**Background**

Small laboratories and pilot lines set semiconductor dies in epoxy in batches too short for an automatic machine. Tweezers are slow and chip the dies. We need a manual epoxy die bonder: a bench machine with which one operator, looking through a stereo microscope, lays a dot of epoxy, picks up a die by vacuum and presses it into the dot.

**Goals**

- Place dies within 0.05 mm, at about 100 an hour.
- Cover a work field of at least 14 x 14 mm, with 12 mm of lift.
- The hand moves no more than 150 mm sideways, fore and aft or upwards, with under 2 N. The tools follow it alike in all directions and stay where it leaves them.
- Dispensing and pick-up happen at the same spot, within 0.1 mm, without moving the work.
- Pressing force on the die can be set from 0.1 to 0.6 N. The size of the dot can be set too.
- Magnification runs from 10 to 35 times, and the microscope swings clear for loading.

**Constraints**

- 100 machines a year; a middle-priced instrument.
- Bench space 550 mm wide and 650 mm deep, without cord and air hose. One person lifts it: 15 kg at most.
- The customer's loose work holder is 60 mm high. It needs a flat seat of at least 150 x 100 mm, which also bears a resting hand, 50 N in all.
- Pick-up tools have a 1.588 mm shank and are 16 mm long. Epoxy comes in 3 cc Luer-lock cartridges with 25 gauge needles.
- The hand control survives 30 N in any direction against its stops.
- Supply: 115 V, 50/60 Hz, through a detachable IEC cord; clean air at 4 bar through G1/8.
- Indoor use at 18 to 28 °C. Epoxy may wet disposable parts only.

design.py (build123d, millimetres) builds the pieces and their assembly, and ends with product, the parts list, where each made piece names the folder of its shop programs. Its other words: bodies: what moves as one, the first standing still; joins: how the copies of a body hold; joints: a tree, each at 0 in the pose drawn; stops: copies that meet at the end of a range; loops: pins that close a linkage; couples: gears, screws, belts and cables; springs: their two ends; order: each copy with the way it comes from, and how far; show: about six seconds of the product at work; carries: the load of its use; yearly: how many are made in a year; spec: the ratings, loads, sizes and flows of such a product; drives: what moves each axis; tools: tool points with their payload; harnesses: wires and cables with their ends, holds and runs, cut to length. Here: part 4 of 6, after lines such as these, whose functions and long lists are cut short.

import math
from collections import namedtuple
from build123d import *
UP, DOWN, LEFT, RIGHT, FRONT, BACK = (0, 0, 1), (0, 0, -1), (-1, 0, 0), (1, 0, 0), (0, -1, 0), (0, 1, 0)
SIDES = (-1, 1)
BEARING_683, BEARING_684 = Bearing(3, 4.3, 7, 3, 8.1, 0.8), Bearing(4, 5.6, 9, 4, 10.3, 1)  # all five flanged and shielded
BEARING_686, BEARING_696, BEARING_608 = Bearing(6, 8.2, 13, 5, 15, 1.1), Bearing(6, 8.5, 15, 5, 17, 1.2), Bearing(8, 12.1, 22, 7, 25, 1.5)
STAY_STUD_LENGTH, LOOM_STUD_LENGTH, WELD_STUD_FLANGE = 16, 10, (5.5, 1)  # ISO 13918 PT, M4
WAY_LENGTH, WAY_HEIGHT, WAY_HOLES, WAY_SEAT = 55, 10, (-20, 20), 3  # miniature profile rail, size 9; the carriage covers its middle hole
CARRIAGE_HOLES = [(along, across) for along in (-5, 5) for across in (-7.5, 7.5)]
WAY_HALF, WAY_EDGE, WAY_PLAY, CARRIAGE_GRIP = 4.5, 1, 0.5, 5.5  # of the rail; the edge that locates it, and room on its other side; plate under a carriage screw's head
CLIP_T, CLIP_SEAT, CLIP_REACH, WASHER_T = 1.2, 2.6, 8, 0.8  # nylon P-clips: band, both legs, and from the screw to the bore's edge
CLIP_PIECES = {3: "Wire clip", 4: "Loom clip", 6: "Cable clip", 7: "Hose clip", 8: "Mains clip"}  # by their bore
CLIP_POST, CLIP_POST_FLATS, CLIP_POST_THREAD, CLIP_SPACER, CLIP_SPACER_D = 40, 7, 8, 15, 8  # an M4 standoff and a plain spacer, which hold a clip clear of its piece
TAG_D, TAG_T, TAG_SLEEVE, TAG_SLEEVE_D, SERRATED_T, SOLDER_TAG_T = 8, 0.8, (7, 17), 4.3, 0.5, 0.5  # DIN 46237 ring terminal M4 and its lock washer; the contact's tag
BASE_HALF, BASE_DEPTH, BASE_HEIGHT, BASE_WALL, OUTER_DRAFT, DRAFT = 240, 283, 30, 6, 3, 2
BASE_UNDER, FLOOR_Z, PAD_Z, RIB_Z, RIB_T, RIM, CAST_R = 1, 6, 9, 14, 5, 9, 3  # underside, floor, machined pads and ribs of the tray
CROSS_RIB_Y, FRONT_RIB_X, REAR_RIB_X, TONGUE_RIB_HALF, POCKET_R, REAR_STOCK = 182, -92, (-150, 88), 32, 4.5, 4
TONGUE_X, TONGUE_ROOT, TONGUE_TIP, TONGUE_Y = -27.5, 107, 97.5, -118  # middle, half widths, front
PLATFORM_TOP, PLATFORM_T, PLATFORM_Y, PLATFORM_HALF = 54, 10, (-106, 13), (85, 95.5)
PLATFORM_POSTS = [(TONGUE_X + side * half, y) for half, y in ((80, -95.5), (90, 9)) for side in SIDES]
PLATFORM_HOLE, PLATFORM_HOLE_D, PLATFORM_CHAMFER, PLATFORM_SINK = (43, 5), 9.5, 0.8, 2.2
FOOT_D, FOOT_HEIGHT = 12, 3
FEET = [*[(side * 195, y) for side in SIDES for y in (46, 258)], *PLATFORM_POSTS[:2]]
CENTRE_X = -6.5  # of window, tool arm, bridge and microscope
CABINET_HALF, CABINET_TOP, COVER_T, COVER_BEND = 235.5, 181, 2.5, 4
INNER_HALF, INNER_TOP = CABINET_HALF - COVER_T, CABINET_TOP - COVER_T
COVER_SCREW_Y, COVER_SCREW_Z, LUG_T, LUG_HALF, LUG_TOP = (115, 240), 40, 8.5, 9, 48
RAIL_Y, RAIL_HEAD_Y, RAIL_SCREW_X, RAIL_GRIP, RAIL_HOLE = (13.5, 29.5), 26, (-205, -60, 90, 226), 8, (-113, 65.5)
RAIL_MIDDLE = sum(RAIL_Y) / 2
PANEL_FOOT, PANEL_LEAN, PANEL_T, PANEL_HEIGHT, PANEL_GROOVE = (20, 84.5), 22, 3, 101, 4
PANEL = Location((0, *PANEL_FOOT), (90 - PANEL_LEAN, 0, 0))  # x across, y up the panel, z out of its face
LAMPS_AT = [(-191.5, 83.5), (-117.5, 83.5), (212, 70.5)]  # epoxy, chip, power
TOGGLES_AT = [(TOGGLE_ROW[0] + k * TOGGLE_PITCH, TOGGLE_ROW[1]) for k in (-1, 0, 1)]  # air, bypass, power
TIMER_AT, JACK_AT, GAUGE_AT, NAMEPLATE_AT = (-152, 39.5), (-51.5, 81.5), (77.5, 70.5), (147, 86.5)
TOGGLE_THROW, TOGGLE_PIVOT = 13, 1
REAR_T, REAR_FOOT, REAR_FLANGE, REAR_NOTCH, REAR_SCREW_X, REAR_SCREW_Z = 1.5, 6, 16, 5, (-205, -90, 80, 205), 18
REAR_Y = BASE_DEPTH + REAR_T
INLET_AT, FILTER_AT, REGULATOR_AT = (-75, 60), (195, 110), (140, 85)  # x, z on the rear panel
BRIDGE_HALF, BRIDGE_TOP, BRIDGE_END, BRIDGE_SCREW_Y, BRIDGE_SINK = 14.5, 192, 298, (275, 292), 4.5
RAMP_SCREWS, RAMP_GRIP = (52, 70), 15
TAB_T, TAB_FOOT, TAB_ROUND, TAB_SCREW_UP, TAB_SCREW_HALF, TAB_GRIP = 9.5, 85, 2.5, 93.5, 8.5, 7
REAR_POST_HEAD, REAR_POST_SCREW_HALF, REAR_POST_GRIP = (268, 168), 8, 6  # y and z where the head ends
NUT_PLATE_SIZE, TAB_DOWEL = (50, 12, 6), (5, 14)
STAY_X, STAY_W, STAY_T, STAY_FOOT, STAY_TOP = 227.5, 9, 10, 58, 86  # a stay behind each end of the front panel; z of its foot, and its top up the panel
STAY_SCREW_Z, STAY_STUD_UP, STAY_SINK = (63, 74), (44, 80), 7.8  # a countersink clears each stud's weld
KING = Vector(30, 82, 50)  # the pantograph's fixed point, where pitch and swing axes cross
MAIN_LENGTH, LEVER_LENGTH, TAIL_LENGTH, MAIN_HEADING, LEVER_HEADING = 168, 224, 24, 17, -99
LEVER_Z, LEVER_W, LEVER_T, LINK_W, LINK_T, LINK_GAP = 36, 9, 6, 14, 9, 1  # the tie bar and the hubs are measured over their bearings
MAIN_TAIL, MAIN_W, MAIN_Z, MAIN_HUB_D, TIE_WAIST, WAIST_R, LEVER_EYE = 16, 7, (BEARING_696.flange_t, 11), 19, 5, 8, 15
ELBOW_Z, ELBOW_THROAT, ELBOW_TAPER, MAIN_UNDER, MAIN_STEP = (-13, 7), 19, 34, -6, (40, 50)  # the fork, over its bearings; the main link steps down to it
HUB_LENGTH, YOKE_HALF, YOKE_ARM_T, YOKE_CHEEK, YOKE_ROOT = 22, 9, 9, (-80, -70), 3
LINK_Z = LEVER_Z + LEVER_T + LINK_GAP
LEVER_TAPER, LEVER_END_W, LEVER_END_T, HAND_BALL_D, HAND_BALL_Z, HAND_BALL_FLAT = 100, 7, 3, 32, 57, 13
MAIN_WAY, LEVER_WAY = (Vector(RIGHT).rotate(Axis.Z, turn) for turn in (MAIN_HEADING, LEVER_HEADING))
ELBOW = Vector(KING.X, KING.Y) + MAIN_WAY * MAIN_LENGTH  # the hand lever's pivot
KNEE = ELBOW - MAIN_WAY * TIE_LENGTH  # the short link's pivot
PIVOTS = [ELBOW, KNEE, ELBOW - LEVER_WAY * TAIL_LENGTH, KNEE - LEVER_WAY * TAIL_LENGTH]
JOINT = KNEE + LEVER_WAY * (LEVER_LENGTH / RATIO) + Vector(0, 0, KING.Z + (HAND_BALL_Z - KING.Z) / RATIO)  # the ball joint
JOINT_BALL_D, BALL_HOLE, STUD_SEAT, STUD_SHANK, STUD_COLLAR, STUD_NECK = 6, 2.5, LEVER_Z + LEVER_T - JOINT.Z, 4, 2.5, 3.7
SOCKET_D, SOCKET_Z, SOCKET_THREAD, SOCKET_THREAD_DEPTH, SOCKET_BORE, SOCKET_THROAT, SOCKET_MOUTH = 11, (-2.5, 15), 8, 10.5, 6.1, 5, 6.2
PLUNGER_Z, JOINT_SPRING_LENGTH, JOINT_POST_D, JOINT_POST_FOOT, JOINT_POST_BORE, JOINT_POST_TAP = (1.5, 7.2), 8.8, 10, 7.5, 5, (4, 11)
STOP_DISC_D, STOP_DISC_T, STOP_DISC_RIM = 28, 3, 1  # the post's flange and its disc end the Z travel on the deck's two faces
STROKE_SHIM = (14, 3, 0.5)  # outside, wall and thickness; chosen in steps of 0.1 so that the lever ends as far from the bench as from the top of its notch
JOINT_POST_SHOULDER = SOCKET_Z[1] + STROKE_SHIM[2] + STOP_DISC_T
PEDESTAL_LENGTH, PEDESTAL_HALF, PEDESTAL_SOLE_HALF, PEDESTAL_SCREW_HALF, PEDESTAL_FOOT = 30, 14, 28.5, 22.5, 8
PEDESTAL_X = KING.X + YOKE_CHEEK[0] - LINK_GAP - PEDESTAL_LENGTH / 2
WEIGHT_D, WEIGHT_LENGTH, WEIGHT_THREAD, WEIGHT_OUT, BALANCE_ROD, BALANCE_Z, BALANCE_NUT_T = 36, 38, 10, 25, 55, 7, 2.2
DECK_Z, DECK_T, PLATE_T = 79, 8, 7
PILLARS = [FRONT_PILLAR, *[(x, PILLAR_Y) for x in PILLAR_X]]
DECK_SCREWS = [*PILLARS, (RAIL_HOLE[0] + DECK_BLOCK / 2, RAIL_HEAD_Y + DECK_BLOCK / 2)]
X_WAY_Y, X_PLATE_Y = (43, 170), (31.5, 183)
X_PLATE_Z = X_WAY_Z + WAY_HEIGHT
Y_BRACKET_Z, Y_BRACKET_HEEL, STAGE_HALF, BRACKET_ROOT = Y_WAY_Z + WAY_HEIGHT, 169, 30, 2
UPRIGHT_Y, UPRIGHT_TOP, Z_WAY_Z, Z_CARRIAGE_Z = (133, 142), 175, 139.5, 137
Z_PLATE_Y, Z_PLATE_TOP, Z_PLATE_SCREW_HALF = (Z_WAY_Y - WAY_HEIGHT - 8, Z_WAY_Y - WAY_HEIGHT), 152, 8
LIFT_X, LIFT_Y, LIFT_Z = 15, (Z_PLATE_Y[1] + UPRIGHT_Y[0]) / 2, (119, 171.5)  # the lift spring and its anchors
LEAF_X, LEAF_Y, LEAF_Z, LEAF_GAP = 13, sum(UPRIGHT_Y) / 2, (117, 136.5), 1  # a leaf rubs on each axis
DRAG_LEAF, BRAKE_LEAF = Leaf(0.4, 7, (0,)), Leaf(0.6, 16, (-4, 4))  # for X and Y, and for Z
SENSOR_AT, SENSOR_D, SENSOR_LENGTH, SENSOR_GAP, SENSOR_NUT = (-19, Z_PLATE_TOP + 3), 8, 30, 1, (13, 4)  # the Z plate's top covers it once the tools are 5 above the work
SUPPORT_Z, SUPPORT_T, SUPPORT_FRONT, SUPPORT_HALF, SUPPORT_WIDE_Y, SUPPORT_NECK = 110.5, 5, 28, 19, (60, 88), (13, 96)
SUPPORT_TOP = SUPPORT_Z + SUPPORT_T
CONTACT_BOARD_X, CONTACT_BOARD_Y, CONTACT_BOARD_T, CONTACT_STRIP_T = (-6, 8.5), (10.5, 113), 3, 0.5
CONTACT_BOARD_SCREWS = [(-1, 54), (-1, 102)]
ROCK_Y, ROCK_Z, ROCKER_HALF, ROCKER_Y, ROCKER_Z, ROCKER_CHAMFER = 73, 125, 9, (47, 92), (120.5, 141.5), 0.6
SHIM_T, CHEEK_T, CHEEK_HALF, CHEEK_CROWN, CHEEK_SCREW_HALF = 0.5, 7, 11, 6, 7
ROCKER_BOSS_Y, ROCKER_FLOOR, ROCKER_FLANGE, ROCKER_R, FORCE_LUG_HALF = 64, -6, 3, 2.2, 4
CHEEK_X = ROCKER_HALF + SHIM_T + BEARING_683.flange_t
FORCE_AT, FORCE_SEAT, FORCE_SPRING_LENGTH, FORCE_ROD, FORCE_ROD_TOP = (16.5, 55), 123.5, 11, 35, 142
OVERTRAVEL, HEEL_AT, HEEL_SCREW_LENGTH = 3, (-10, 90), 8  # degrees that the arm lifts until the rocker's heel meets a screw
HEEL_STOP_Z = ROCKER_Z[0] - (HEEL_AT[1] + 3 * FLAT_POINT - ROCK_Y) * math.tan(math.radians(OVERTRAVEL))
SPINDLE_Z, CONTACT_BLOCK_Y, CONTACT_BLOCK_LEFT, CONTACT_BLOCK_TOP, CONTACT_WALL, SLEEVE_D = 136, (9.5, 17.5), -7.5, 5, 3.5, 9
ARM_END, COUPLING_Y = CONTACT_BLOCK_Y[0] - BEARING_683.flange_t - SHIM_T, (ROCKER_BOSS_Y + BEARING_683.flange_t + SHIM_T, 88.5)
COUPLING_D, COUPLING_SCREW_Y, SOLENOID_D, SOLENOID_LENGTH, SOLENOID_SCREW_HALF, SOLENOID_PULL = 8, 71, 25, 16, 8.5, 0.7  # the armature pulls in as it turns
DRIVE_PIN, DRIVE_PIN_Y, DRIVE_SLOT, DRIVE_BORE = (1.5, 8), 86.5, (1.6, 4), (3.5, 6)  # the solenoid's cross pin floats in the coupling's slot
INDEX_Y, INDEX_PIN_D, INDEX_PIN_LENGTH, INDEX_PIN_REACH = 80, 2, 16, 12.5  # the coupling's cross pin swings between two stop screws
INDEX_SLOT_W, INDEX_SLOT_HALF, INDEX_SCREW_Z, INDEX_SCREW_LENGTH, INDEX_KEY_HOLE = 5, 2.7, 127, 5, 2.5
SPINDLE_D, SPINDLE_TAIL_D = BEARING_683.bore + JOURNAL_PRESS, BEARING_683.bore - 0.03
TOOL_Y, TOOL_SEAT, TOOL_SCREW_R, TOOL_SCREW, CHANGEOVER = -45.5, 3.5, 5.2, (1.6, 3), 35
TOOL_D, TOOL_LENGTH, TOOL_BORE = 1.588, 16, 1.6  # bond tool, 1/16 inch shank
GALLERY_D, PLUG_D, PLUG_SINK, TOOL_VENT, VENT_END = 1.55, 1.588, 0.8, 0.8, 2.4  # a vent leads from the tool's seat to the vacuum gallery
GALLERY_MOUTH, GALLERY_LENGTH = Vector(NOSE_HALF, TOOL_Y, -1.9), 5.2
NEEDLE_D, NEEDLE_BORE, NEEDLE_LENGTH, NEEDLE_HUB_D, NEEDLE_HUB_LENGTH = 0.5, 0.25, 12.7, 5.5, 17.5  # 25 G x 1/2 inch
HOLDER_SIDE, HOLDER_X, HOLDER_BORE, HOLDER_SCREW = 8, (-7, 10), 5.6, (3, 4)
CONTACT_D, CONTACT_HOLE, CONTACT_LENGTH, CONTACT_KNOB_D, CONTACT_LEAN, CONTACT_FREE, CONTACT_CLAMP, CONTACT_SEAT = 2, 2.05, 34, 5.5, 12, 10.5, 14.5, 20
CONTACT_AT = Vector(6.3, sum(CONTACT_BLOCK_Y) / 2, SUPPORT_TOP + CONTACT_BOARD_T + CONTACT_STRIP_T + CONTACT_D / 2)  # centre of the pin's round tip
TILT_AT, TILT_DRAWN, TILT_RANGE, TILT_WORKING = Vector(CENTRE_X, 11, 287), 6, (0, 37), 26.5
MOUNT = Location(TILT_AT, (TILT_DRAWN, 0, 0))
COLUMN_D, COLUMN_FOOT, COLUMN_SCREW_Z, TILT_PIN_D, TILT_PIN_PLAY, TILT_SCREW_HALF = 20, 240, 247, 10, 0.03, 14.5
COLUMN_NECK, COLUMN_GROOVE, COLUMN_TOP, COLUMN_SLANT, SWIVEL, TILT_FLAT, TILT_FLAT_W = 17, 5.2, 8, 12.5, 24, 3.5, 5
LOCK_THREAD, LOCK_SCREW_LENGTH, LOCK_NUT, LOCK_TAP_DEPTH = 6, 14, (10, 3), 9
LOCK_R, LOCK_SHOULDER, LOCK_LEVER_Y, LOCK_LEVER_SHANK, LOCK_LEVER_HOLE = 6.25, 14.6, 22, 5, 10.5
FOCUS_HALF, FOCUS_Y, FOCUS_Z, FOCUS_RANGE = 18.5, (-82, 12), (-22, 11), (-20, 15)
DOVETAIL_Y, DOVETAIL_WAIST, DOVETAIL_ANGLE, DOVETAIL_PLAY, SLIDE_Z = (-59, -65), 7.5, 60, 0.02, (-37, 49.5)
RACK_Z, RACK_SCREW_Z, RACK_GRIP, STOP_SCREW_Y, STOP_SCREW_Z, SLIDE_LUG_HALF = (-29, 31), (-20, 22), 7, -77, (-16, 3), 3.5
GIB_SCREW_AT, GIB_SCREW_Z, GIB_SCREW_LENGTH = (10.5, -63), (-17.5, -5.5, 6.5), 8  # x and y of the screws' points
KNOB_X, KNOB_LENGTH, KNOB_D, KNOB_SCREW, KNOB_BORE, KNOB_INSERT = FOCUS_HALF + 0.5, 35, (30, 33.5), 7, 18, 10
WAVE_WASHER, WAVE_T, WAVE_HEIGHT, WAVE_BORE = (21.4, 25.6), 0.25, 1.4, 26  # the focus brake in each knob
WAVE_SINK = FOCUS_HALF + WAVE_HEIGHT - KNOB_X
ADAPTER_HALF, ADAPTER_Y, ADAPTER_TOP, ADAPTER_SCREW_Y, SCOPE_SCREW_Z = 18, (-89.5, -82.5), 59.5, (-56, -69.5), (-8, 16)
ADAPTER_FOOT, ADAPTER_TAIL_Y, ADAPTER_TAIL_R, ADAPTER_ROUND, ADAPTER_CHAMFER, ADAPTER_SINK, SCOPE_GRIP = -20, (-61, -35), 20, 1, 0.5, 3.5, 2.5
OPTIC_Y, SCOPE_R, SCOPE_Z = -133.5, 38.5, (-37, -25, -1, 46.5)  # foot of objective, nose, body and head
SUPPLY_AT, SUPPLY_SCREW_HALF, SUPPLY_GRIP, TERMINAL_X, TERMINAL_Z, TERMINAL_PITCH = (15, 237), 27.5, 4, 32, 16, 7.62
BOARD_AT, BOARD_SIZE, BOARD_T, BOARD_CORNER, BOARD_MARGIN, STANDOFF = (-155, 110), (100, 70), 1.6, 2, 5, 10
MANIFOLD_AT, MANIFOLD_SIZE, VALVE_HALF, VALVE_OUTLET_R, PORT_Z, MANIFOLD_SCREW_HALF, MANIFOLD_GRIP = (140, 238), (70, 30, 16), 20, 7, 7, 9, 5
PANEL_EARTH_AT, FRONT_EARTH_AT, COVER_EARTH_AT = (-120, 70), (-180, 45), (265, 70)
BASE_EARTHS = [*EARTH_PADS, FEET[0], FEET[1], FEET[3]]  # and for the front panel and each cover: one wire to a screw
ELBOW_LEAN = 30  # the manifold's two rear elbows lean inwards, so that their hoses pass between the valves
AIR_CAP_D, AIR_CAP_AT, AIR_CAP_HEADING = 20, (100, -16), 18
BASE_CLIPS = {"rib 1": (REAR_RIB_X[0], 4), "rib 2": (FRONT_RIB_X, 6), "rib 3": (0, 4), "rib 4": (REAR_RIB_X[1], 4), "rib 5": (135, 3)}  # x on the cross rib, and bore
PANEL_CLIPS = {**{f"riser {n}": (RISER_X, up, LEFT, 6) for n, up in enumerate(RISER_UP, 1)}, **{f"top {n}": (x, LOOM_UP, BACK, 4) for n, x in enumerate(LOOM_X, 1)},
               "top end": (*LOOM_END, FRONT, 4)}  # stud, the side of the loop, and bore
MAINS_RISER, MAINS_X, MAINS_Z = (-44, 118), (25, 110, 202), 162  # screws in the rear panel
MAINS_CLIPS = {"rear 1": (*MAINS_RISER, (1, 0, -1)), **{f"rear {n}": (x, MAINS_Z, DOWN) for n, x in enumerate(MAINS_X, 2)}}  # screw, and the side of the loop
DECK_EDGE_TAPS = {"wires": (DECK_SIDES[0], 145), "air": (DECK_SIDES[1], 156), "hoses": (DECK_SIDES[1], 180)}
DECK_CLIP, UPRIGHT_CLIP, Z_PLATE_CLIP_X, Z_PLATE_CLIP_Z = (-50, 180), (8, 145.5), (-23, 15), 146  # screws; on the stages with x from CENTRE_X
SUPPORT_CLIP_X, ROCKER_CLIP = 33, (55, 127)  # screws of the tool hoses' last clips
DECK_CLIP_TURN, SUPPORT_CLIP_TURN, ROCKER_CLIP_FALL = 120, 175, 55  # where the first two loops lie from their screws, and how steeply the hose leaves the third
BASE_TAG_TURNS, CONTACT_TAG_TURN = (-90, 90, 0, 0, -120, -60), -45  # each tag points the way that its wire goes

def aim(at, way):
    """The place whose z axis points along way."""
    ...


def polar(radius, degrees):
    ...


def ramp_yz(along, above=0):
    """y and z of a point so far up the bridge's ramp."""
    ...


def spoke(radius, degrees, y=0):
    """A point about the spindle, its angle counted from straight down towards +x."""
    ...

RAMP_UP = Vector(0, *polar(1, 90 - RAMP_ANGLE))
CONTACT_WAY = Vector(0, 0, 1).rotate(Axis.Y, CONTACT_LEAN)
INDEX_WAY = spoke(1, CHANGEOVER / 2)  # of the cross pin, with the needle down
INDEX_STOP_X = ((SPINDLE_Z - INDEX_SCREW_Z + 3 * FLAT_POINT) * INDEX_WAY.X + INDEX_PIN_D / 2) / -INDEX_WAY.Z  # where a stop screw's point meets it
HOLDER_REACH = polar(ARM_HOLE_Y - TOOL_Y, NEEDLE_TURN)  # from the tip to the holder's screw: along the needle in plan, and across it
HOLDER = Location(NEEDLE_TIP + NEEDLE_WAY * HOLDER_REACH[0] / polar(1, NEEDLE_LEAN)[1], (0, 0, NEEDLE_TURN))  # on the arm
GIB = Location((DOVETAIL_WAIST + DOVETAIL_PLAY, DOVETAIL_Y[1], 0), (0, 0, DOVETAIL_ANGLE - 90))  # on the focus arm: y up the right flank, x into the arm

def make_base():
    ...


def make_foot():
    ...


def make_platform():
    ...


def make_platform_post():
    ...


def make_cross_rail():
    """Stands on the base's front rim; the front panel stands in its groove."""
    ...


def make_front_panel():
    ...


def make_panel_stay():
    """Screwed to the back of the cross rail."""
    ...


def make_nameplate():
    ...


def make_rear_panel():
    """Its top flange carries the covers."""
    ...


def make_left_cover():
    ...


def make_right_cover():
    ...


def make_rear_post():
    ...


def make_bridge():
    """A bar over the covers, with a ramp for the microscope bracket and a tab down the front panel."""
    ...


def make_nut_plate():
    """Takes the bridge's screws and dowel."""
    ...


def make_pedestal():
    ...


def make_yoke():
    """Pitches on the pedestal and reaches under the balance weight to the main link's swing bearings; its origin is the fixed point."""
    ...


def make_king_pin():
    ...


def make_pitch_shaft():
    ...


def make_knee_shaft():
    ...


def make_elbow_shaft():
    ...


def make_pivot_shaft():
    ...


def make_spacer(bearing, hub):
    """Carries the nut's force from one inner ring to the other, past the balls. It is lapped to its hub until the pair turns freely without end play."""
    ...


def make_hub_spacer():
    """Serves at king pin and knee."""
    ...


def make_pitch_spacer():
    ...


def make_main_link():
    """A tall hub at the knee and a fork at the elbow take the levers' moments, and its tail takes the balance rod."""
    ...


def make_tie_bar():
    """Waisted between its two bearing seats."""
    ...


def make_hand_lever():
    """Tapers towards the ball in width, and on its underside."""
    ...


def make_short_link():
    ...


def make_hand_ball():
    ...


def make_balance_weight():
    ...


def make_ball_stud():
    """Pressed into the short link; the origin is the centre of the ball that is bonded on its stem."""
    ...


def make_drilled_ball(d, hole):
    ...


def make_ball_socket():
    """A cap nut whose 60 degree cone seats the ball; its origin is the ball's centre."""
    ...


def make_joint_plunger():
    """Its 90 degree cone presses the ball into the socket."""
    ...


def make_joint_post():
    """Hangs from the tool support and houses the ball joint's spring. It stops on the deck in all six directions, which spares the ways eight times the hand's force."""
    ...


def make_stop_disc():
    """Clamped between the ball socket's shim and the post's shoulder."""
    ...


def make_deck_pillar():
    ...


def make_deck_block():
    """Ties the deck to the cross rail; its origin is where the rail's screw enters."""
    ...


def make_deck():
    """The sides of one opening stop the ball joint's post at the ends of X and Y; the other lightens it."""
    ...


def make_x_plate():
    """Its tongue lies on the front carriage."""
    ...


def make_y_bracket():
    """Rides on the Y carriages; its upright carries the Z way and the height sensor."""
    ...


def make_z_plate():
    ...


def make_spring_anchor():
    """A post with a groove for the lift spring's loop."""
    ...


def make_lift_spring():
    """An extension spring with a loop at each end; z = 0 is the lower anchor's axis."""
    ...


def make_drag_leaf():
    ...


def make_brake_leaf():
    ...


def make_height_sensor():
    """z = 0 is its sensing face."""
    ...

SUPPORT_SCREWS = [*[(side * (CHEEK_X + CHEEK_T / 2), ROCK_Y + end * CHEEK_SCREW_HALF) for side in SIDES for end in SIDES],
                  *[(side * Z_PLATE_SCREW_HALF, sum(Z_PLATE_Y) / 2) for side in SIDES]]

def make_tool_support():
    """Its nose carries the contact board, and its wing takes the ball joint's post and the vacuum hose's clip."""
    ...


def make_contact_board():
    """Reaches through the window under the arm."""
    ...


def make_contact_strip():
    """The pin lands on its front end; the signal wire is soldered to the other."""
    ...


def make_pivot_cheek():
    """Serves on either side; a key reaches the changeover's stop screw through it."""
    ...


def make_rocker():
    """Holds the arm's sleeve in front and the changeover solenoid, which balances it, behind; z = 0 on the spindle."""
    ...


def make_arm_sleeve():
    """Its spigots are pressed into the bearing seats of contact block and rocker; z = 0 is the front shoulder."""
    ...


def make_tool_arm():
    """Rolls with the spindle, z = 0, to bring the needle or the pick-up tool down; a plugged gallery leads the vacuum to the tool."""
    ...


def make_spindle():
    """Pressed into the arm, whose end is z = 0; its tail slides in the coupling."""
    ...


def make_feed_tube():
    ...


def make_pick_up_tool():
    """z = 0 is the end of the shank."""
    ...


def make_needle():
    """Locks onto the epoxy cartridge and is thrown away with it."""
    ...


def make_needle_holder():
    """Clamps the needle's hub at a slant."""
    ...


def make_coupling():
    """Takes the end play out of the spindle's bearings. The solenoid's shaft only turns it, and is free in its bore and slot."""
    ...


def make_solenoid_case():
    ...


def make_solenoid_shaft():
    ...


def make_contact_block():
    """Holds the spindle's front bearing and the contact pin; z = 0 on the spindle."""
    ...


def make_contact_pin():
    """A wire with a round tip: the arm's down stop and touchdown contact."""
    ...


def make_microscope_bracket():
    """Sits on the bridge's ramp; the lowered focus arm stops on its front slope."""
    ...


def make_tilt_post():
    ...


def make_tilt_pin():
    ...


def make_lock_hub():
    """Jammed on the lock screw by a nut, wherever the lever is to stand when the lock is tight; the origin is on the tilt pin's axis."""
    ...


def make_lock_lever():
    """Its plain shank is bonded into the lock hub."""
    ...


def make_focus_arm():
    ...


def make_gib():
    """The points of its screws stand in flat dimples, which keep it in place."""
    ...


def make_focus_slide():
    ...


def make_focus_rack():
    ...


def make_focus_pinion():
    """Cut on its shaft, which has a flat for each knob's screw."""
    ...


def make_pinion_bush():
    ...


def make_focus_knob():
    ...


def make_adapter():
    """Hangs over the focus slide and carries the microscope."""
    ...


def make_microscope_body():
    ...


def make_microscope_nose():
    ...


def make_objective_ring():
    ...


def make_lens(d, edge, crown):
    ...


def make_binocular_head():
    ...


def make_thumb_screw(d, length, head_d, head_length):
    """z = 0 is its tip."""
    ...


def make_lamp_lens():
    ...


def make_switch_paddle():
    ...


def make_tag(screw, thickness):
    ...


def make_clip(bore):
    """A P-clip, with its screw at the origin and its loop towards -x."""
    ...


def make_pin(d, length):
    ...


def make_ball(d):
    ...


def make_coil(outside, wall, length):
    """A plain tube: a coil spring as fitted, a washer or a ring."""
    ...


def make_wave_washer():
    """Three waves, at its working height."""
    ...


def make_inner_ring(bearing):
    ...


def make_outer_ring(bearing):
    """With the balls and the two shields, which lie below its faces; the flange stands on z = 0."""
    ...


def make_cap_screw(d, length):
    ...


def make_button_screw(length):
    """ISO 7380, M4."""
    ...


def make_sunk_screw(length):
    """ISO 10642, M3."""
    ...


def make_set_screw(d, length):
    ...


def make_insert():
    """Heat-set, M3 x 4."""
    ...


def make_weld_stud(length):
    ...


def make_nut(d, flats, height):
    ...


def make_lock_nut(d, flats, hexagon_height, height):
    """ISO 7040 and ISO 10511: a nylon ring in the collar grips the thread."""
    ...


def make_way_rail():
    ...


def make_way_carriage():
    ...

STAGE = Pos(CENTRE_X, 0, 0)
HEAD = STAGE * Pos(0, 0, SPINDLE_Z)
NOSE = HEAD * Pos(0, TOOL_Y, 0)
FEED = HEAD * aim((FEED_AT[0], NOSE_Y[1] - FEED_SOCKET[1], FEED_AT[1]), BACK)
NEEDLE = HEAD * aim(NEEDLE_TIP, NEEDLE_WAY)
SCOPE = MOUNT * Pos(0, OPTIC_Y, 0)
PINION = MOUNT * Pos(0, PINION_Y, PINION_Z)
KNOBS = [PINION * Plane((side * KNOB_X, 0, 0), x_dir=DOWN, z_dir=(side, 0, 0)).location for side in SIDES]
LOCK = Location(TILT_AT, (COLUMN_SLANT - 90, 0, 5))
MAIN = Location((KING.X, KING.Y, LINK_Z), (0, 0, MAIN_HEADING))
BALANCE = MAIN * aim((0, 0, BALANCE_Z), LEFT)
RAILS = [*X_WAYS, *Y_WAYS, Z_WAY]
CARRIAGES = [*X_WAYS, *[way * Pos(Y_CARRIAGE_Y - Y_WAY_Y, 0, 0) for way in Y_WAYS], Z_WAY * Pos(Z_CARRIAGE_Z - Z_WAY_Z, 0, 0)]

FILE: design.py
LEAVES = [STAGE * Plane((LEAF_X, X_PLATE_Y[1], X_PLATE_Z + PLATE_T / 2), x_dir=DOWN, z_dir=BACK).location,
          *[STAGE * Plane((-STAGE_HALF - LEAF_GAP, LEAF_Y, z), x_dir=way, z_dir=LEFT).location for z, way in zip(LEAF_Z, (DOWN, FRONT))]]
PITCH_HUB, KING_HUB = aim((PEDESTAL_X - PEDESTAL_LENGTH / 2, KING.Y, KING.Z), LEFT), aim((KING.X, KING.Y, LINK_Z - LINK_GAP - HUB_LENGTH), DOWN)
PITCH_BEARINGS, KING_BEARINGS = ([hub * aim((0, 0, 0), DOWN), hub * Pos(0, 0, -length)] for hub, length in ((PITCH_HUB, PEDESTAL_LENGTH), (KING_HUB, HUB_LENGTH)))
PIVOT_BEARINGS = [aim((pivot.X, pivot.Y, LINK_Z + z), way) for pivot, ends in zip(PIVOTS, (ELBOW_Z, (0, HUB_LENGTH), (0, LINK_T), (0, LINK_T))) for z, way in zip(ends, (UP, DOWN))]
HUB_BEARINGS, LINK_BEARINGS = PIVOT_BEARINGS[:4], PIVOT_BEARINGS[4:]
SENSOR = STAGE * aim((SENSOR_AT[0], Z_PLATE_Y[1] + SENSOR_GAP, SENSOR_AT[1]), FRONT)
STAY_STUDS = [PANEL * aim((side * STAY_X, up, -PANEL_T), DOWN) for side in SIDES for up in STAY_STUD_UP]
HEAD_BEARINGS = [*[STAGE * aim((side * (ROCKER_HALF + SHIM_T), ROCK_Y, ROCK_Z), (side, 0, 0)) for side in SIDES],  # the rocker's pair, then the spindle's
                 HEAD * aim((0, ARM_END + SHIM_T, 0), BACK), HEAD * aim((0, COUPLING_Y[0] - SHIM_T, 0), FRONT)]
SOLENOID_SEATS = [HEAD * Plane((side * SOLENOID_SCREW_HALF, ROCKER_Y[1] - ROCKER_FLANGE, 0), x_dir=RIGHT, z_dir=FRONT).location for side in SIDES]
CONTACT_TAG = SOLENOID_SEATS[0] * Rot(0, 0, CONTACT_TAG_TURN)
LAMPS, TOGGLES = ([PANEL * Pos(*at) for at in places] for places in (LAMPS_AT, TOGGLES_AT))
TOGGLE_LEVERS = [toggle * Location((0, 0, TOGGLE_PIVOT), (down * TOGGLE_THROW, 0, 0)) for toggle, down in zip(TOGGLES, (1, 1, -1))]
GAUGE, TIMER, JACK = (PANEL * Pos(*at) for at in (GAUGE_AT, TIMER_AT, JACK_AT))
INLET, FILTER, REGULATOR = (Plane((x, REAR_Y, z), x_dir=LEFT, z_dir=BACK).location for x, z in (INLET_AT, FILTER_AT, REGULATOR_AT))
MANIFOLD = Pos(*MANIFOLD_AT, PAD_Z)
VALVES = [MANIFOLD * Pos(side * VALVE_HALF, 0, MANIFOLD_SIZE[2]) for side in SIDES]  # dispense, vacuum
BARBS = [MANIFOLD * aim((side * MANIFOLD_SIZE[0] / 2, 0, PORT_Z), (side, 0, 0)) for side in SIDES]  # from and to the regulator
ELBOWS = [MANIFOLD * Plane((side * VALVE_HALF, face * MANIFOLD_SIZE[1] / 2, PORT_Z), x_dir=UP, z_dir=(0, face, 0)).location * Rot(0, 0, -side * ELBOW_LEAN * (face > 0))
          for side, face in ((-1, 1), (1, 1), (-1, -1))]  # to the gauge, from the air toggle, to the cartridge
VENTURI = MANIFOLD * Pos(VALVE_HALF, -MANIFOLD_SIZE[1] / 2, PORT_Z)
SUPPLY = Location((*SUPPLY_AT, PAD_Z), (0, 0, 180))
BOARD = Pos(*BOARD_AT, PAD_Z + STANDOFF)
PANEL_EARTH = Plane((PANEL_EARTH_AT[0], BASE_DEPTH, PANEL_EARTH_AT[1]), x_dir=DOWN, z_dir=FRONT).location
FRONT_EARTH = PANEL * Plane((*FRONT_EARTH_AT, -PANEL_T - WELD_STUD_FLANGE[1]), x_dir=FRONT, z_dir=DOWN).location
COVER_EARTHS = [Plane((side * INNER_HALF, *COVER_EARTH_AT), x_dir=FRONT, z_dir=(-side, 0, 0)).location for side in SIDES]
BASE_TAGS = [Location((x, y, PAD_Z), (0, 0, turn)) for (x, y), turn in zip(BASE_EARTHS, BASE_TAG_TURNS)]
EARTHS = [BASE_TAGS[0], PANEL_EARTH, FRONT_EARTH, *COVER_EARTHS, *BASE_TAGS[1:]]
ON_CLIP, ON_TAG = Pos(0, 0, CLIP_SEAT + WASHER_T), Pos(0, 0, TAG_T + SERRATED_T)
AIR_CAP = Location((*AIR_CAP_AT, AIR_CAP_D / 2), (0, 0, AIR_CAP_HEADING)) * Rot(0, 90, 0)

# Every P-clip has a washer, and is fixed in one of these ways: what lies under it, and last what tightens it
Clip = namedtuple("Clip", "bore seat pieces")
TAPPED, BOLTED, ON_STUD, ON_SPACER = ["Clip screw"], ["Clip screw", "Clip nut"], ["Loom stud", "Clip nut"], ["Clip spacer", "Spacer screw"]
ON_POST, ON_POST_STUD, ON_BOLTED_POST = ["Clip post", "Clip screw"], ["Clip post", "Clip nut"], ["Post screw", "Clip post", "Clip nut"]
CLIP_RISE = {"Loom stud": WELD_STUD_FLANGE[1], "Clip post": CLIP_POST, "Clip spacer": CLIP_SPACER}


def p_clip(bore, fixing, at, out, side, frame=Location()):
    """A clip whose fixing stands out of a face at a point; its loop lies to one side."""
    *under, top = fixing
    foot = frame * Plane(at, x_dir=-Vector(side), z_dir=out).location
    seat = foot * Pos(0, 0, sum(CLIP_RISE.get(piece, 0) for piece in under))
    outside = foot * aim((0, 0, -REAR_T), DOWN)
    thread_up = {"Clip screw": outside, "Post screw": outside, "Clip post": seat * aim((0, 0, 0), DOWN)} if top == "Clip nut" else {}
    return Clip(bore, seat, {**{piece: thread_up.get(piece, foot) for piece in under}, CLIP_PIECES[bore]: seat, "Clip washer": seat * Pos(0, 0, CLIP_SEAT), top: seat * ON_CLIP})


def on_clips(piece):
    """The place of a piece at each clip that has one."""
    return {name: clip.pieces[piece] for name, clip in CLIPS.items() if piece in clip.pieces}


DECK_EDGE = {name: (x, y, DECK_Z + DECK_T / 2) for name, (x, y) in DECK_EDGE_TAPS.items()}
Z_STAGE_CLIPS = {
    "head wires": p_clip(3, TAPPED, (Z_PLATE_CLIP_X[0], Z_PLATE_Y[0], Z_PLATE_CLIP_Z), FRONT, (-1, 0, -1), STAGE),
    "head hose": p_clip(3, TAPPED, (Z_PLATE_CLIP_X[1], Z_PLATE_Y[0], Z_PLATE_CLIP_Z), FRONT, UP, STAGE),
    "wing": p_clip(3, ON_SPACER, (SUPPORT_CLIP_X, ROCK_Y, SUPPORT_TOP), UP, (*polar(1, SUPPORT_CLIP_TURN), 0), STAGE),
}
CLIPS = {
    **{name: p_clip(bore, TAPPED, (x, CROSS_RIB_Y, RIB_Z), UP, BACK) for name, (x, bore) in BASE_CLIPS.items()},
    **{name: p_clip(bore, ON_STUD, (x, up, -PANEL_T), DOWN, side, PANEL) for name, (x, up, side, bore) in PANEL_CLIPS.items()},
    **{name: p_clip(8, ON_BOLTED_POST if x == MAINS_X[-1] else BOLTED, (x, BASE_DEPTH, z), FRONT, side) for name, (x, z, side) in MAINS_CLIPS.items()},
    "stay": p_clip(8, ON_POST_STUD, (STAY_X, STAY_STUD_UP[1], -PANEL_T - STAY_T - WASHER_T), DOWN, LEFT, PANEL),  # its post is the stay's fourth nut
    "deck wires": p_clip(3, TAPPED, DECK_EDGE["wires"], LEFT, FRONT),
    "deck hoses": p_clip(6, TAPPED, DECK_EDGE["hoses"], RIGHT, BACK),
    "deck air": p_clip(7, ON_POST, DECK_EDGE["air"], RIGHT, UP),
    "deck sensor": p_clip(3, TAPPED, (*DECK_CLIP, DECK_Z + DECK_T), UP, (*polar(1, DECK_CLIP_TURN), 0)),
    "upright": p_clip(3, ON_POST, (UPRIGHT_CLIP[0], UPRIGHT_Y[1], UPRIGHT_CLIP[1]), BACK, UP, STAGE),
    **Z_STAGE_CLIPS,
    "rocker": p_clip(3, TAPPED, (-ROCKER_HALF, *ROCKER_CLIP), LEFT, (0, *polar(1, 90 + ROCKER_CLIP_FALL)), STAGE),
}

if __name__ == "__main__":
    screw_3x6, screw_3x8, screw_3x12, screw_4x12, screw_5x16 = (make_cap_screw(*size) for size in ((3, 6), (3, 8), (3, 12), (4, 12), (5, 16)))
    button_screw, sunk_screw, nut_4, washer_4 = make_button_screw(8), make_sunk_screw(10), make_nut(4, 7, 3.2), make_coil(9, 2.35, WASHER_T)
    nut_3, set_screw_2x3, anchor, paddle, lens = make_nut(3, 5.5, 2.4), make_set_screw(2, 3), make_spring_anchor(), make_switch_paddle(), make_lamp_lens()
    clips = {piece: make_clip(bore) for bore, piece in CLIP_PIECES.items()}
    assembly = Compound(children=[
        Location() * make_base(),  # Base-1
        *[Pos(x, y, FOOT_HEIGHT) * make_foot() for x, y in FEET],  # Foot
        *[Pos(x, y, BASE_HEIGHT) * make_platform_post() for x, y in PLATFORM_POSTS],  # Platform post
        Pos(TONGUE_X, 0, PLATFORM_TOP - PLATFORM_T) * make_platform(),  # Platform-1
        *[Pos(x, y, PLATFORM_TOP - PLATFORM_SINK) * make_cap_screw(2, 12) for x, y in PLATFORM_POSTS],  # Platform screw
        Location() * make_cross_rail(),  # Cross rail-1
        *[aim((x, RAIL_MIDDLE, BASE_HEIGHT - RAIL_GRIP), DOWN) * screw_5x16 for x in RAIL_SCREW_X],  # Cross rail screw
        PANEL * make_front_panel(),  # Front panel-1
        *[place * make_weld_stud(STAY_STUD_LENGTH) for place in STAY_STUDS],  # Panel stud
        *[Pos(side * STAY_X, 0, 0) * make_panel_stay() for side in SIDES],  # Panel stay
        *[place * Pos(0, 0, STAY_T) * washer_4 for place in STAY_STUDS],  # Stay washer
        *[place * Pos(0, 0, STAY_T + WASHER_T) * nut_4 for place in STAY_STUDS[:3]],  # Stay nut
        *[aim((side * STAY_X, RAIL_HEAD_Y + STAY_T, z), BACK) * make_cap_screw(4, 16) for side in SIDES for z in STAY_SCREW_Z],  # Stay screw
        PANEL * Pos(*NAMEPLATE_AT) * make_nameplate(),  # Nameplate-1
        Location() * make_rear_panel(),  # Rear panel-1
        *[aim((x, REAR_Y, REAR_SCREW_Z), BACK) * button_screw for x in REAR_SCREW_X],  # Rear panel screw
        Location() * make_left_cover(),  # Left cover-1
        Location() * make_right_cover(),  # Right cover-1
        *[aim((side * CABINET_HALF, y, COVER_SCREW_Z), (side, 0, 0)) * button_screw for side in SIDES for y in COVER_SCREW_Y],  # Cover screw
        STAGE * make_rear_post(),  # Rear post-1
        *[STAGE * aim((side * REAR_POST_SCREW_HALF, REAR_Y + REAR_POST_GRIP, REAR_SCREW_Z), BACK) * screw_5x16 for side in SIDES],  # Rear post screw
        STAGE * make_bridge(),  # Bridge-1
        *[STAGE * Pos(0, y, BRIDGE_TOP - BRIDGE_SINK) * screw_4x12 for y in BRIDGE_SCREW_Y],  # Bridge screw
        PANEL * Pos(CENTRE_X, TAB_SCREW_UP, -PANEL_T) * make_nut_plate(),  # Nut plate-1
        *[PANEL * Pos(CENTRE_X + side * TAB_SCREW_HALF, TAB_SCREW_UP, TAB_GRIP) * make_cap_screw(2, 16) for side in SIDES],  # Tab screw
        PANEL * Pos(CENTRE_X, TAB_SCREW_UP, -PANEL_T - NUT_PLATE_SIZE[2]) * make_pin(*TAB_DOWEL),  # Tab dowel-1

        Pos(PEDESTAL_X, KING.Y, PAD_Z) * make_pedestal(),  # Pedestal-1
        *[Pos(PEDESTAL_X, KING.Y + side * PEDESTAL_SCREW_HALF, PAD_Z + PEDESTAL_FOOT) * screw_5x16 for side in SIDES],  # Pedestal screw
        Pos(KING) * make_yoke(),  # Yoke-1
        aim(KING + (YOKE_CHEEK[1], 0, 0), RIGHT) * make_pitch_shaft(),  # Pitch shaft-1
        PITCH_HUB * make_lock_nut(6, 10, 5.2, 7),  # Pitch nut-1
        *[place * make_inner_ring(BEARING_608) for place in PITCH_BEARINGS],  # Pitch bearing inner
        *[place * make_outer_ring(BEARING_608) for place in PITCH_BEARINGS],  # Pitch bearing outer
        PITCH_BEARINGS[0] * Pos(0, 0, BEARING_608.width) * make_pitch_spacer(),  # Pitch spacer-1
        KING_HUB * make_king_pin(),  # King pin-1
        MAIN * Pos(0, 0, MAIN_Z[1]) * make_lock_nut(5, 8, 4.7, 6.2),  # King nut-1
        *[place * make_inner_ring(BEARING_686) for place in KING_BEARINGS],  # King bearing inner
        *[place * make_outer_ring(BEARING_686) for place in KING_BEARINGS],  # King bearing outer
        MAIN * make_main_link(),  # Main link-1
        Location((ELBOW.X, ELBOW.Y, LEVER_Z), (0, 0, LEVER_HEADING)) * make_hand_lever(),  # Hand lever-1
        Location((KNEE.X, KNEE.Y, LEVER_Z), (0, 0, LEVER_HEADING)) * make_short_link(),  # Short link-1
        Location((PIVOTS[3].X, PIVOTS[3].Y, LINK_Z), (0, 0, MAIN_HEADING)) * make_tie_bar(),  # Tie bar-1
        Pos(ELBOW.X, ELBOW.Y, LINK_Z + ELBOW_Z[1]) * make_elbow_shaft(),  # Elbow shaft-1
        *[HUB_BEARINGS[0] * Pos(0, 0, z) * make_coil(BEARING_696.inner_ring, 1.2, LINK_GAP) for z in (BEARING_696.width, -LINK_GAP)],  # Elbow shim
        Pos(KNEE.X, KNEE.Y, LINK_Z + HUB_LENGTH) * make_knee_shaft(),  # Knee shaft-1
        *[aim((pivot.X, pivot.Y, z), DOWN) * make_nut(5, 8, 2.5) for pivot, z in ((ELBOW, LINK_Z + ELBOW_Z[0] - LINK_GAP), (KNEE, LEVER_Z))],  # Hub nut
        *[place * make_inner_ring(BEARING_696) for place in HUB_BEARINGS],  # Hub bearing inner
        *[place * make_outer_ring(BEARING_696) for place in HUB_BEARINGS],  # Hub bearing outer
        *[place * Pos(0, 0, BEARING_696.width) * make_hub_spacer() for place in (HUB_BEARINGS[2], KING_BEARINGS[0])],  # Hub spacer
        *[Pos(pivot.X, pivot.Y, LINK_Z + LINK_T) * make_pivot_shaft() for pivot in PIVOTS[2:]],  # Pivot shaft
        *[aim((pivot.X, pivot.Y, LEVER_Z), DOWN) * nut_3 for pivot in PIVOTS[2:]],  # Pivot nut
        *[place * make_inner_ring(BEARING_684) for place in LINK_BEARINGS],  # Link bearing inner
        *[place * make_outer_ring(BEARING_684) for place in LINK_BEARINGS],  # Link bearing outer
        *[place * Pos(0, 0, BEARING_684.width) * make_spacer(BEARING_684, LINK_T) for place in LINK_BEARINGS[::2]],  # Link spacer
        Pos(ELBOW + LEVER_WAY * LEVER_LENGTH) * Pos(0, 0, HAND_BALL_Z) * make_hand_ball(),  # Hand ball-1
        Pos(ELBOW + LEVER_WAY * LEVER_LENGTH) * aim((0, 0, LEVER_Z + LEVER_T - LEVER_END_T), DOWN) * make_set_screw(4, 16),  # Hand ball screw-1
        BALANCE * Pos(0, 0, MAIN_TAIL / 2 + BALANCE_ROD) * make_pin(4, -BALANCE_ROD),  # Balance rod-1
        *[BALANCE * Pos(0, 0, along) * make_nut(4, 7, BALANCE_NUT_T) for along in (MAIN_TAIL, WEIGHT_OUT - BALANCE_NUT_T)],  # Balance nut
        BALANCE * Pos(0, 0, WEIGHT_OUT) * make_balance_weight(),  # Balance weight-1
        Pos(JOINT) * make_ball_stud(),  # Ball stud-1
        Pos(JOINT) * make_drilled_ball(JOINT_BALL_D, BALL_HOLE),  # Joint ball-1
        Pos(JOINT) * make_ball_socket(),  # Ball socket-1
        Pos(JOINT) * make_joint_plunger(),  # Joint plunger-1
        Pos(JOINT) * Pos(0, 0, PLUNGER_Z[1]) * make_coil(4.6, 0.56, JOINT_SPRING_LENGTH),  # Joint spring-1
        Pos(JOINT) * make_joint_post(),  # Joint post-1
        Pos(JOINT) * Pos(0, 0, SOCKET_Z[1]) * make_coil(*STROKE_SHIM),  # Stroke shim-1
        Pos(JOINT) * Pos(0, 0, JOINT_POST_SHOULDER - STOP_DISC_T) * make_stop_disc(),  # Stop disc-1
        Pos(JOINT.X, JOINT.Y, SUPPORT_TOP) * screw_4x12,  # Joint post screw-1

        *[Pos(x, y, PAD_Z) * make_deck_pillar() for x, y in PILLARS],  # Deck pillar
        Pos(RAIL_HOLE[0], RAIL_HEAD_Y, RAIL_HOLE[1]) * make_deck_block(),  # Deck block-1
        aim((RAIL_HOLE[0], RAIL_MIDDLE, RAIL_HOLE[1]), FRONT) * screw_5x16,  # Deck block screw-1
        Pos(0, 0, DECK_Z) * make_deck(),  # Deck-1

        *[Pos(x, y, DECK_Z + DECK_T) * screw_5x16 for x, y in DECK_SCREWS],  # Deck screw
        *[place * make_way_rail() for place in RAILS],  # Way rail
        *[place * make_way_carriage() for place in CARRIAGES],  # Way carriage
        *[place * Pos(x, 0, WAY_SEAT) * screw_3x8 for place in RAILS for x in WAY_HOLES],  # Way screw
        *[place * Pos(x, y, WAY_HEIGHT + CARRIAGE_GRIP) * screw_3x8 for place in CARRIAGES for x, y in CARRIAGE_HOLES],  # Carriage screw
        STAGE * Pos(0, 0, X_PLATE_Z) * make_x_plate(),  # X plate-1
        STAGE * make_y_bracket(),  # Y bracket-1
        STAGE * make_z_plate(),  # Z plate-1
        STAGE * aim((LIFT_X, Z_PLATE_Y[1], LIFT_Z[0]), BACK) * anchor,  # Spring anchor-1
        STAGE * aim((LIFT_X, UPRIGHT_Y[0], LIFT_Z[1]), FRONT) * anchor,  # Spring anchor-2
        STAGE * Pos(LIFT_X, LIFT_Y, LIFT_Z[0]) * make_lift_spring(),  # Lift spring-1
        *[place * make_drag_leaf() for place in LEAVES[:2]],  # Drag leaf
        LEAVES[2] * make_brake_leaf(),  # Brake leaf-1
        *[place * Pos(0, y, leaf.thickness) * screw_3x6 for place, leaf in zip(LEAVES, (DRAG_LEAF, DRAG_LEAF, BRAKE_LEAF)) for y in leaf.screws],  # Drag leaf screw
        SENSOR * make_height_sensor(),  # Height sensor-1
        *[STAGE * Plane((SENSOR_AT[0], y, SENSOR_AT[1]), x_dir=UP, z_dir=(0, side, 0)).location * make_nut(SENSOR_D, *SENSOR_NUT) for side, y in zip(SIDES, UPRIGHT_Y)],  # Sensor nut

        STAGE * Pos(0, 0, SUPPORT_Z) * make_tool_support(),  # Tool support-1
        *[STAGE * aim((x, y, SUPPORT_Z), DOWN) * sunk_screw for x, y in SUPPORT_SCREWS],  # Support screw
        STAGE * Pos(0, 0, SUPPORT_TOP) * make_contact_board(),  # Contact board-1
        *[STAGE * Pos(x, y, SUPPORT_TOP + CONTACT_BOARD_T) * make_sunk_screw(8) for x, y in CONTACT_BOARD_SCREWS],  # Contact board screw
        STAGE * Pos(CONTACT_AT.X, CONTACT_AT.Y, SUPPORT_TOP + CONTACT_BOARD_T) * make_contact_strip(),  # Contact strip-1
        *[STAGE * Location((side * CHEEK_X, ROCK_Y, SUPPORT_TOP), (0, 0, 90 - side * 90)) * make_pivot_cheek() for side in SIDES],  # Pivot cheek
        *[place * make_inner_ring(BEARING_683) for place in HEAD_BEARINGS],  # Rocker bearing inner
        *[place * make_outer_ring(BEARING_683) for place in HEAD_BEARINGS],  # Rocker bearing outer
        *[place * Pos(0, 0, -SHIM_T) * make_coil(BEARING_683.inner_ring, 0.6, SHIM_T) for place in HEAD_BEARINGS],  # Rocker shim
        STAGE * aim((-12, ROCK_Y, ROCK_Z), RIGHT) * make_pin(3, 24),  # Rocker shaft-1
        HEAD * make_rocker(),  # Rocker-1
        CONTACT_TAG * make_tag(3, SOLDER_TAG_T),  # Contact tag-1
        STAGE * Pos(*FORCE_AT, FORCE_ROD_TOP) * make_pin(3, -FORCE_ROD),  # Force rod-1
        STAGE * aim((*FORCE_AT, SUPPORT_Z), DOWN) * nut_3,  # Force rod nut-1
        STAGE * Pos(*FORCE_AT, SUPPORT_TOP) * make_coil(4.8, 0.3, ROCKER_Z[0] - SUPPORT_TOP),  # Relief spring-1
        STAGE * Pos(*FORCE_AT, FORCE_SEAT) * make_coil(5, 0.5, FORCE_SPRING_LENGTH),  # Force spring-1
        STAGE * Pos(*FORCE_AT, FORCE_SEAT + FORCE_SPRING_LENGTH) * make_lock_nut(3, 5.5, 2.4, 4),  # Force nut-1
        STAGE * aim((*HEEL_AT, HEEL_STOP_Z - HEEL_SCREW_LENGTH), DOWN) * make_set_screw(3, HEEL_SCREW_LENGTH),  # Heel screw-1
        HEAD * aim((0, CONTACT_BLOCK_Y[1], 0), BACK) * make_arm_sleeve(),  # Arm sleeve-1
        HEAD * make_contact_block(),  # Contact block-1
        STAGE * aim(CONTACT_AT, CONTACT_WAY) * make_contact_pin(),  # Contact pin-1
        STAGE * aim(CONTACT_AT + CONTACT_WAY * (CONTACT_LENGTH - 1), CONTACT_WAY) * make_drilled_ball(CONTACT_KNOB_D, CONTACT_HOLE),  # Contact knob-1
        STAGE * aim(CONTACT_AT + CONTACT_WAY * CONTACT_CLAMP, FRONT) * Pos(0, 0, CONTACT_D / 2 + 3) * set_screw_2x3,  # Contact pin screw-1
        HEAD * Pos(0, ROCKER_Y[1], 0) * make_solenoid_case(),  # Rotary solenoid case-1
        HEAD * Pos(0, ROCKER_Y[1], 0) * make_solenoid_shaft(),  # Rotary solenoid shaft-1
        *[seat * screw_3x6 for seat in (CONTACT_TAG * Pos(0, 0, SOLDER_TAG_T), SOLENOID_SEATS[1])],  # Solenoid screw
        HEAD * Pos(0, COUPLING_Y[0], 0) * make_coupling(),  # Coupling-1
        HEAD * Pos(0, COUPLING_SCREW_Y, SPINDLE_TAIL_D / 2 + 3) * set_screw_2x3,  # Coupling screw-1
        HEAD * aim((-DRIVE_PIN[1] / 2, DRIVE_PIN_Y, 0), RIGHT) * make_pin(*DRIVE_PIN),  # Drive pin-1
        HEAD * aim(Vector(0, INDEX_Y, 0) + INDEX_WAY * INDEX_PIN_REACH, -INDEX_WAY) * make_pin(INDEX_PIN_D, INDEX_PIN_LENGTH),  # Index pin-1
        *[STAGE * aim((side * (INDEX_STOP_X + INDEX_SCREW_LENGTH), INDEX_Y, INDEX_SCREW_Z), (side, 0, 0)) * make_set_screw(3, INDEX_SCREW_LENGTH) for side in SIDES],  # Index screw
        HEAD * aim((0, ARM_END, 0), BACK) * make_spindle(),  # Spindle-1
        HEAD * make_tool_arm(),  # Tool arm-1
        FEED * make_feed_tube(),  # Feed tube-1
        HEAD * Pos(GALLERY_MOUTH) * Pos(-PLUG_SINK, 0, 0) * make_ball(PLUG_D),  # Gallery plug-1
        HEAD * HOLDER * make_needle_holder(),  # Needle holder-1
        HEAD * HOLDER * aim((HOLDER_REACH[1], 0, -HOLDER_SIDE / 2), DOWN) * make_cap_screw(2, 12),  # Holder screw-1
        NEEDLE * make_needle(),  # Needle-1
        HEAD * HOLDER * aim((-NEEDLE_HUB_D / 2 - HOLDER_SCREW[1], 0, 0), LEFT) * make_set_screw(*HOLDER_SCREW),  # Needle screw-1
        NOSE * aim(spoke(TOOL_SEAT, CHANGEOVER), spoke(1, CHANGEOVER)) * make_pick_up_tool(),  # Pick-up tool-1
        NOSE * aim(spoke(TOOL_SCREW_R, CHANGEOVER, -TOOL_D / 2 - TOOL_SCREW[1]), FRONT) * make_set_screw(*TOOL_SCREW),  # Tool screw-1

        STAGE * make_microscope_bracket(),  # Microscope bracket-1
        *[STAGE * aim((0, *ramp_yz(along, RAMP_GRIP)), RAMP_UP) * make_cap_screw(5, 25) for along in RAMP_SCREWS],  # Bracket screw
        Pos(TILT_AT) * make_tilt_post(),  # Tilt post-1
        STAGE * aim((BRIDGE_HALF, TILT_AT.Y, COLUMN_SCREW_Z), RIGHT) * make_set_screw(4, 6),  # Tilt post screw-1
        MOUNT * make_tilt_pin(),  # Tilt pin-1
        *[MOUNT * Pos(side * TILT_SCREW_HALF, 0, TILT_FLAT + 8) * screw_3x8 for side in SIDES],  # Tilt pin screw
        LOCK * Pos(0, 0, (TILT_PIN_D - TILT_PIN_PLAY) / 2 + LOCK_SCREW_LENGTH) * make_set_screw(LOCK_THREAD, LOCK_SCREW_LENGTH),  # Lock screw-1
        LOCK * Pos(0, 0, LOCK_SHOULDER - LOCK_NUT[1]) * make_nut(LOCK_THREAD, *LOCK_NUT),  # Lock nut-1
        LOCK * make_lock_hub(),  # Lock hub-1
        LOCK * aim((0, 0, LOCK_LEVER_Y), LEFT) * make_lock_lever(),  # Lock lever-1
        MOUNT * make_focus_arm(),  # Focus arm-1
        MOUNT * make_focus_slide(),  # Focus slide-1
        MOUNT * GIB * make_gib(),  # Gib-1
        *[MOUNT * aim((*GIB_SCREW_AT, z), RIGHT) * Pos(0, 0, GIB_SCREW_LENGTH) * make_set_screw(3, GIB_SCREW_LENGTH) for z in GIB_SCREW_Z],  # Gib screw
        MOUNT * make_focus_rack(),  # Focus rack-1
        *[MOUNT * aim((0, DOVETAIL_Y[0] - RACK_GRIP, z), FRONT) * screw_3x12 for z in RACK_SCREW_Z],  # Rack screw
        *[MOUNT * aim((0.5 - FOCUS_HALF, STOP_SCREW_Y, z), LEFT) * make_set_screw(3, 12) for z in STOP_SCREW_Z],  # Focus stop screw
        PINION * make_focus_pinion(),  # Focus pinion-1
        *[PINION * aim((side * FOCUS_HALF, 0, 0), (-side, 0, 0)) * make_pinion_bush() for side in SIDES],  # Pinion bush
        *[knob * Pos(0, 0, WAVE_SINK - WAVE_HEIGHT) * make_wave_washer() for knob in KNOBS],  # Wave washer
        *[knob * make_focus_knob() for knob in KNOBS],  # Focus knob
        *[knob * aim((KNOB_INSERT, 0, KNOB_SCREW), RIGHT) * make_insert() for knob in KNOBS],  # Knob insert
        *[knob * aim((14.5, 0, KNOB_SCREW), RIGHT) * make_set_screw(3, 12) for knob in KNOBS],  # Focus knob screw
        MOUNT * make_adapter(),  # Adapter-1
        *[MOUNT * Pos(0, y, ADAPTER_TOP - ADAPTER_SINK) * screw_3x12 for y in ADAPTER_SCREW_Y],  # Adapter screw
        *[MOUNT * aim((0, ADAPTER_Y[0] + SCOPE_GRIP, z), BACK) * screw_4x12 for z in SCOPE_SCREW_Z],  # Microscope screw

        SCOPE * make_microscope_body(),  # Microscope body-1
        SCOPE * make_microscope_nose(),  # Microscope nose-1
        SCOPE * make_objective_ring(),  # Objective ring-1
        SCOPE * Pos(0, 0, SCOPE_Z[0] + 2) * make_lens(48, 5, 3),  # Objective lens-1
        SCOPE * make_binocular_head(),  # Binocular head-1
        SCOPE * aim((0, 8 - SCOPE_R, SCOPE_Z[3] - 4.5), FRONT) * make_thumb_screw(4, 11, 7.5, 9),  # Head thumb screw-1
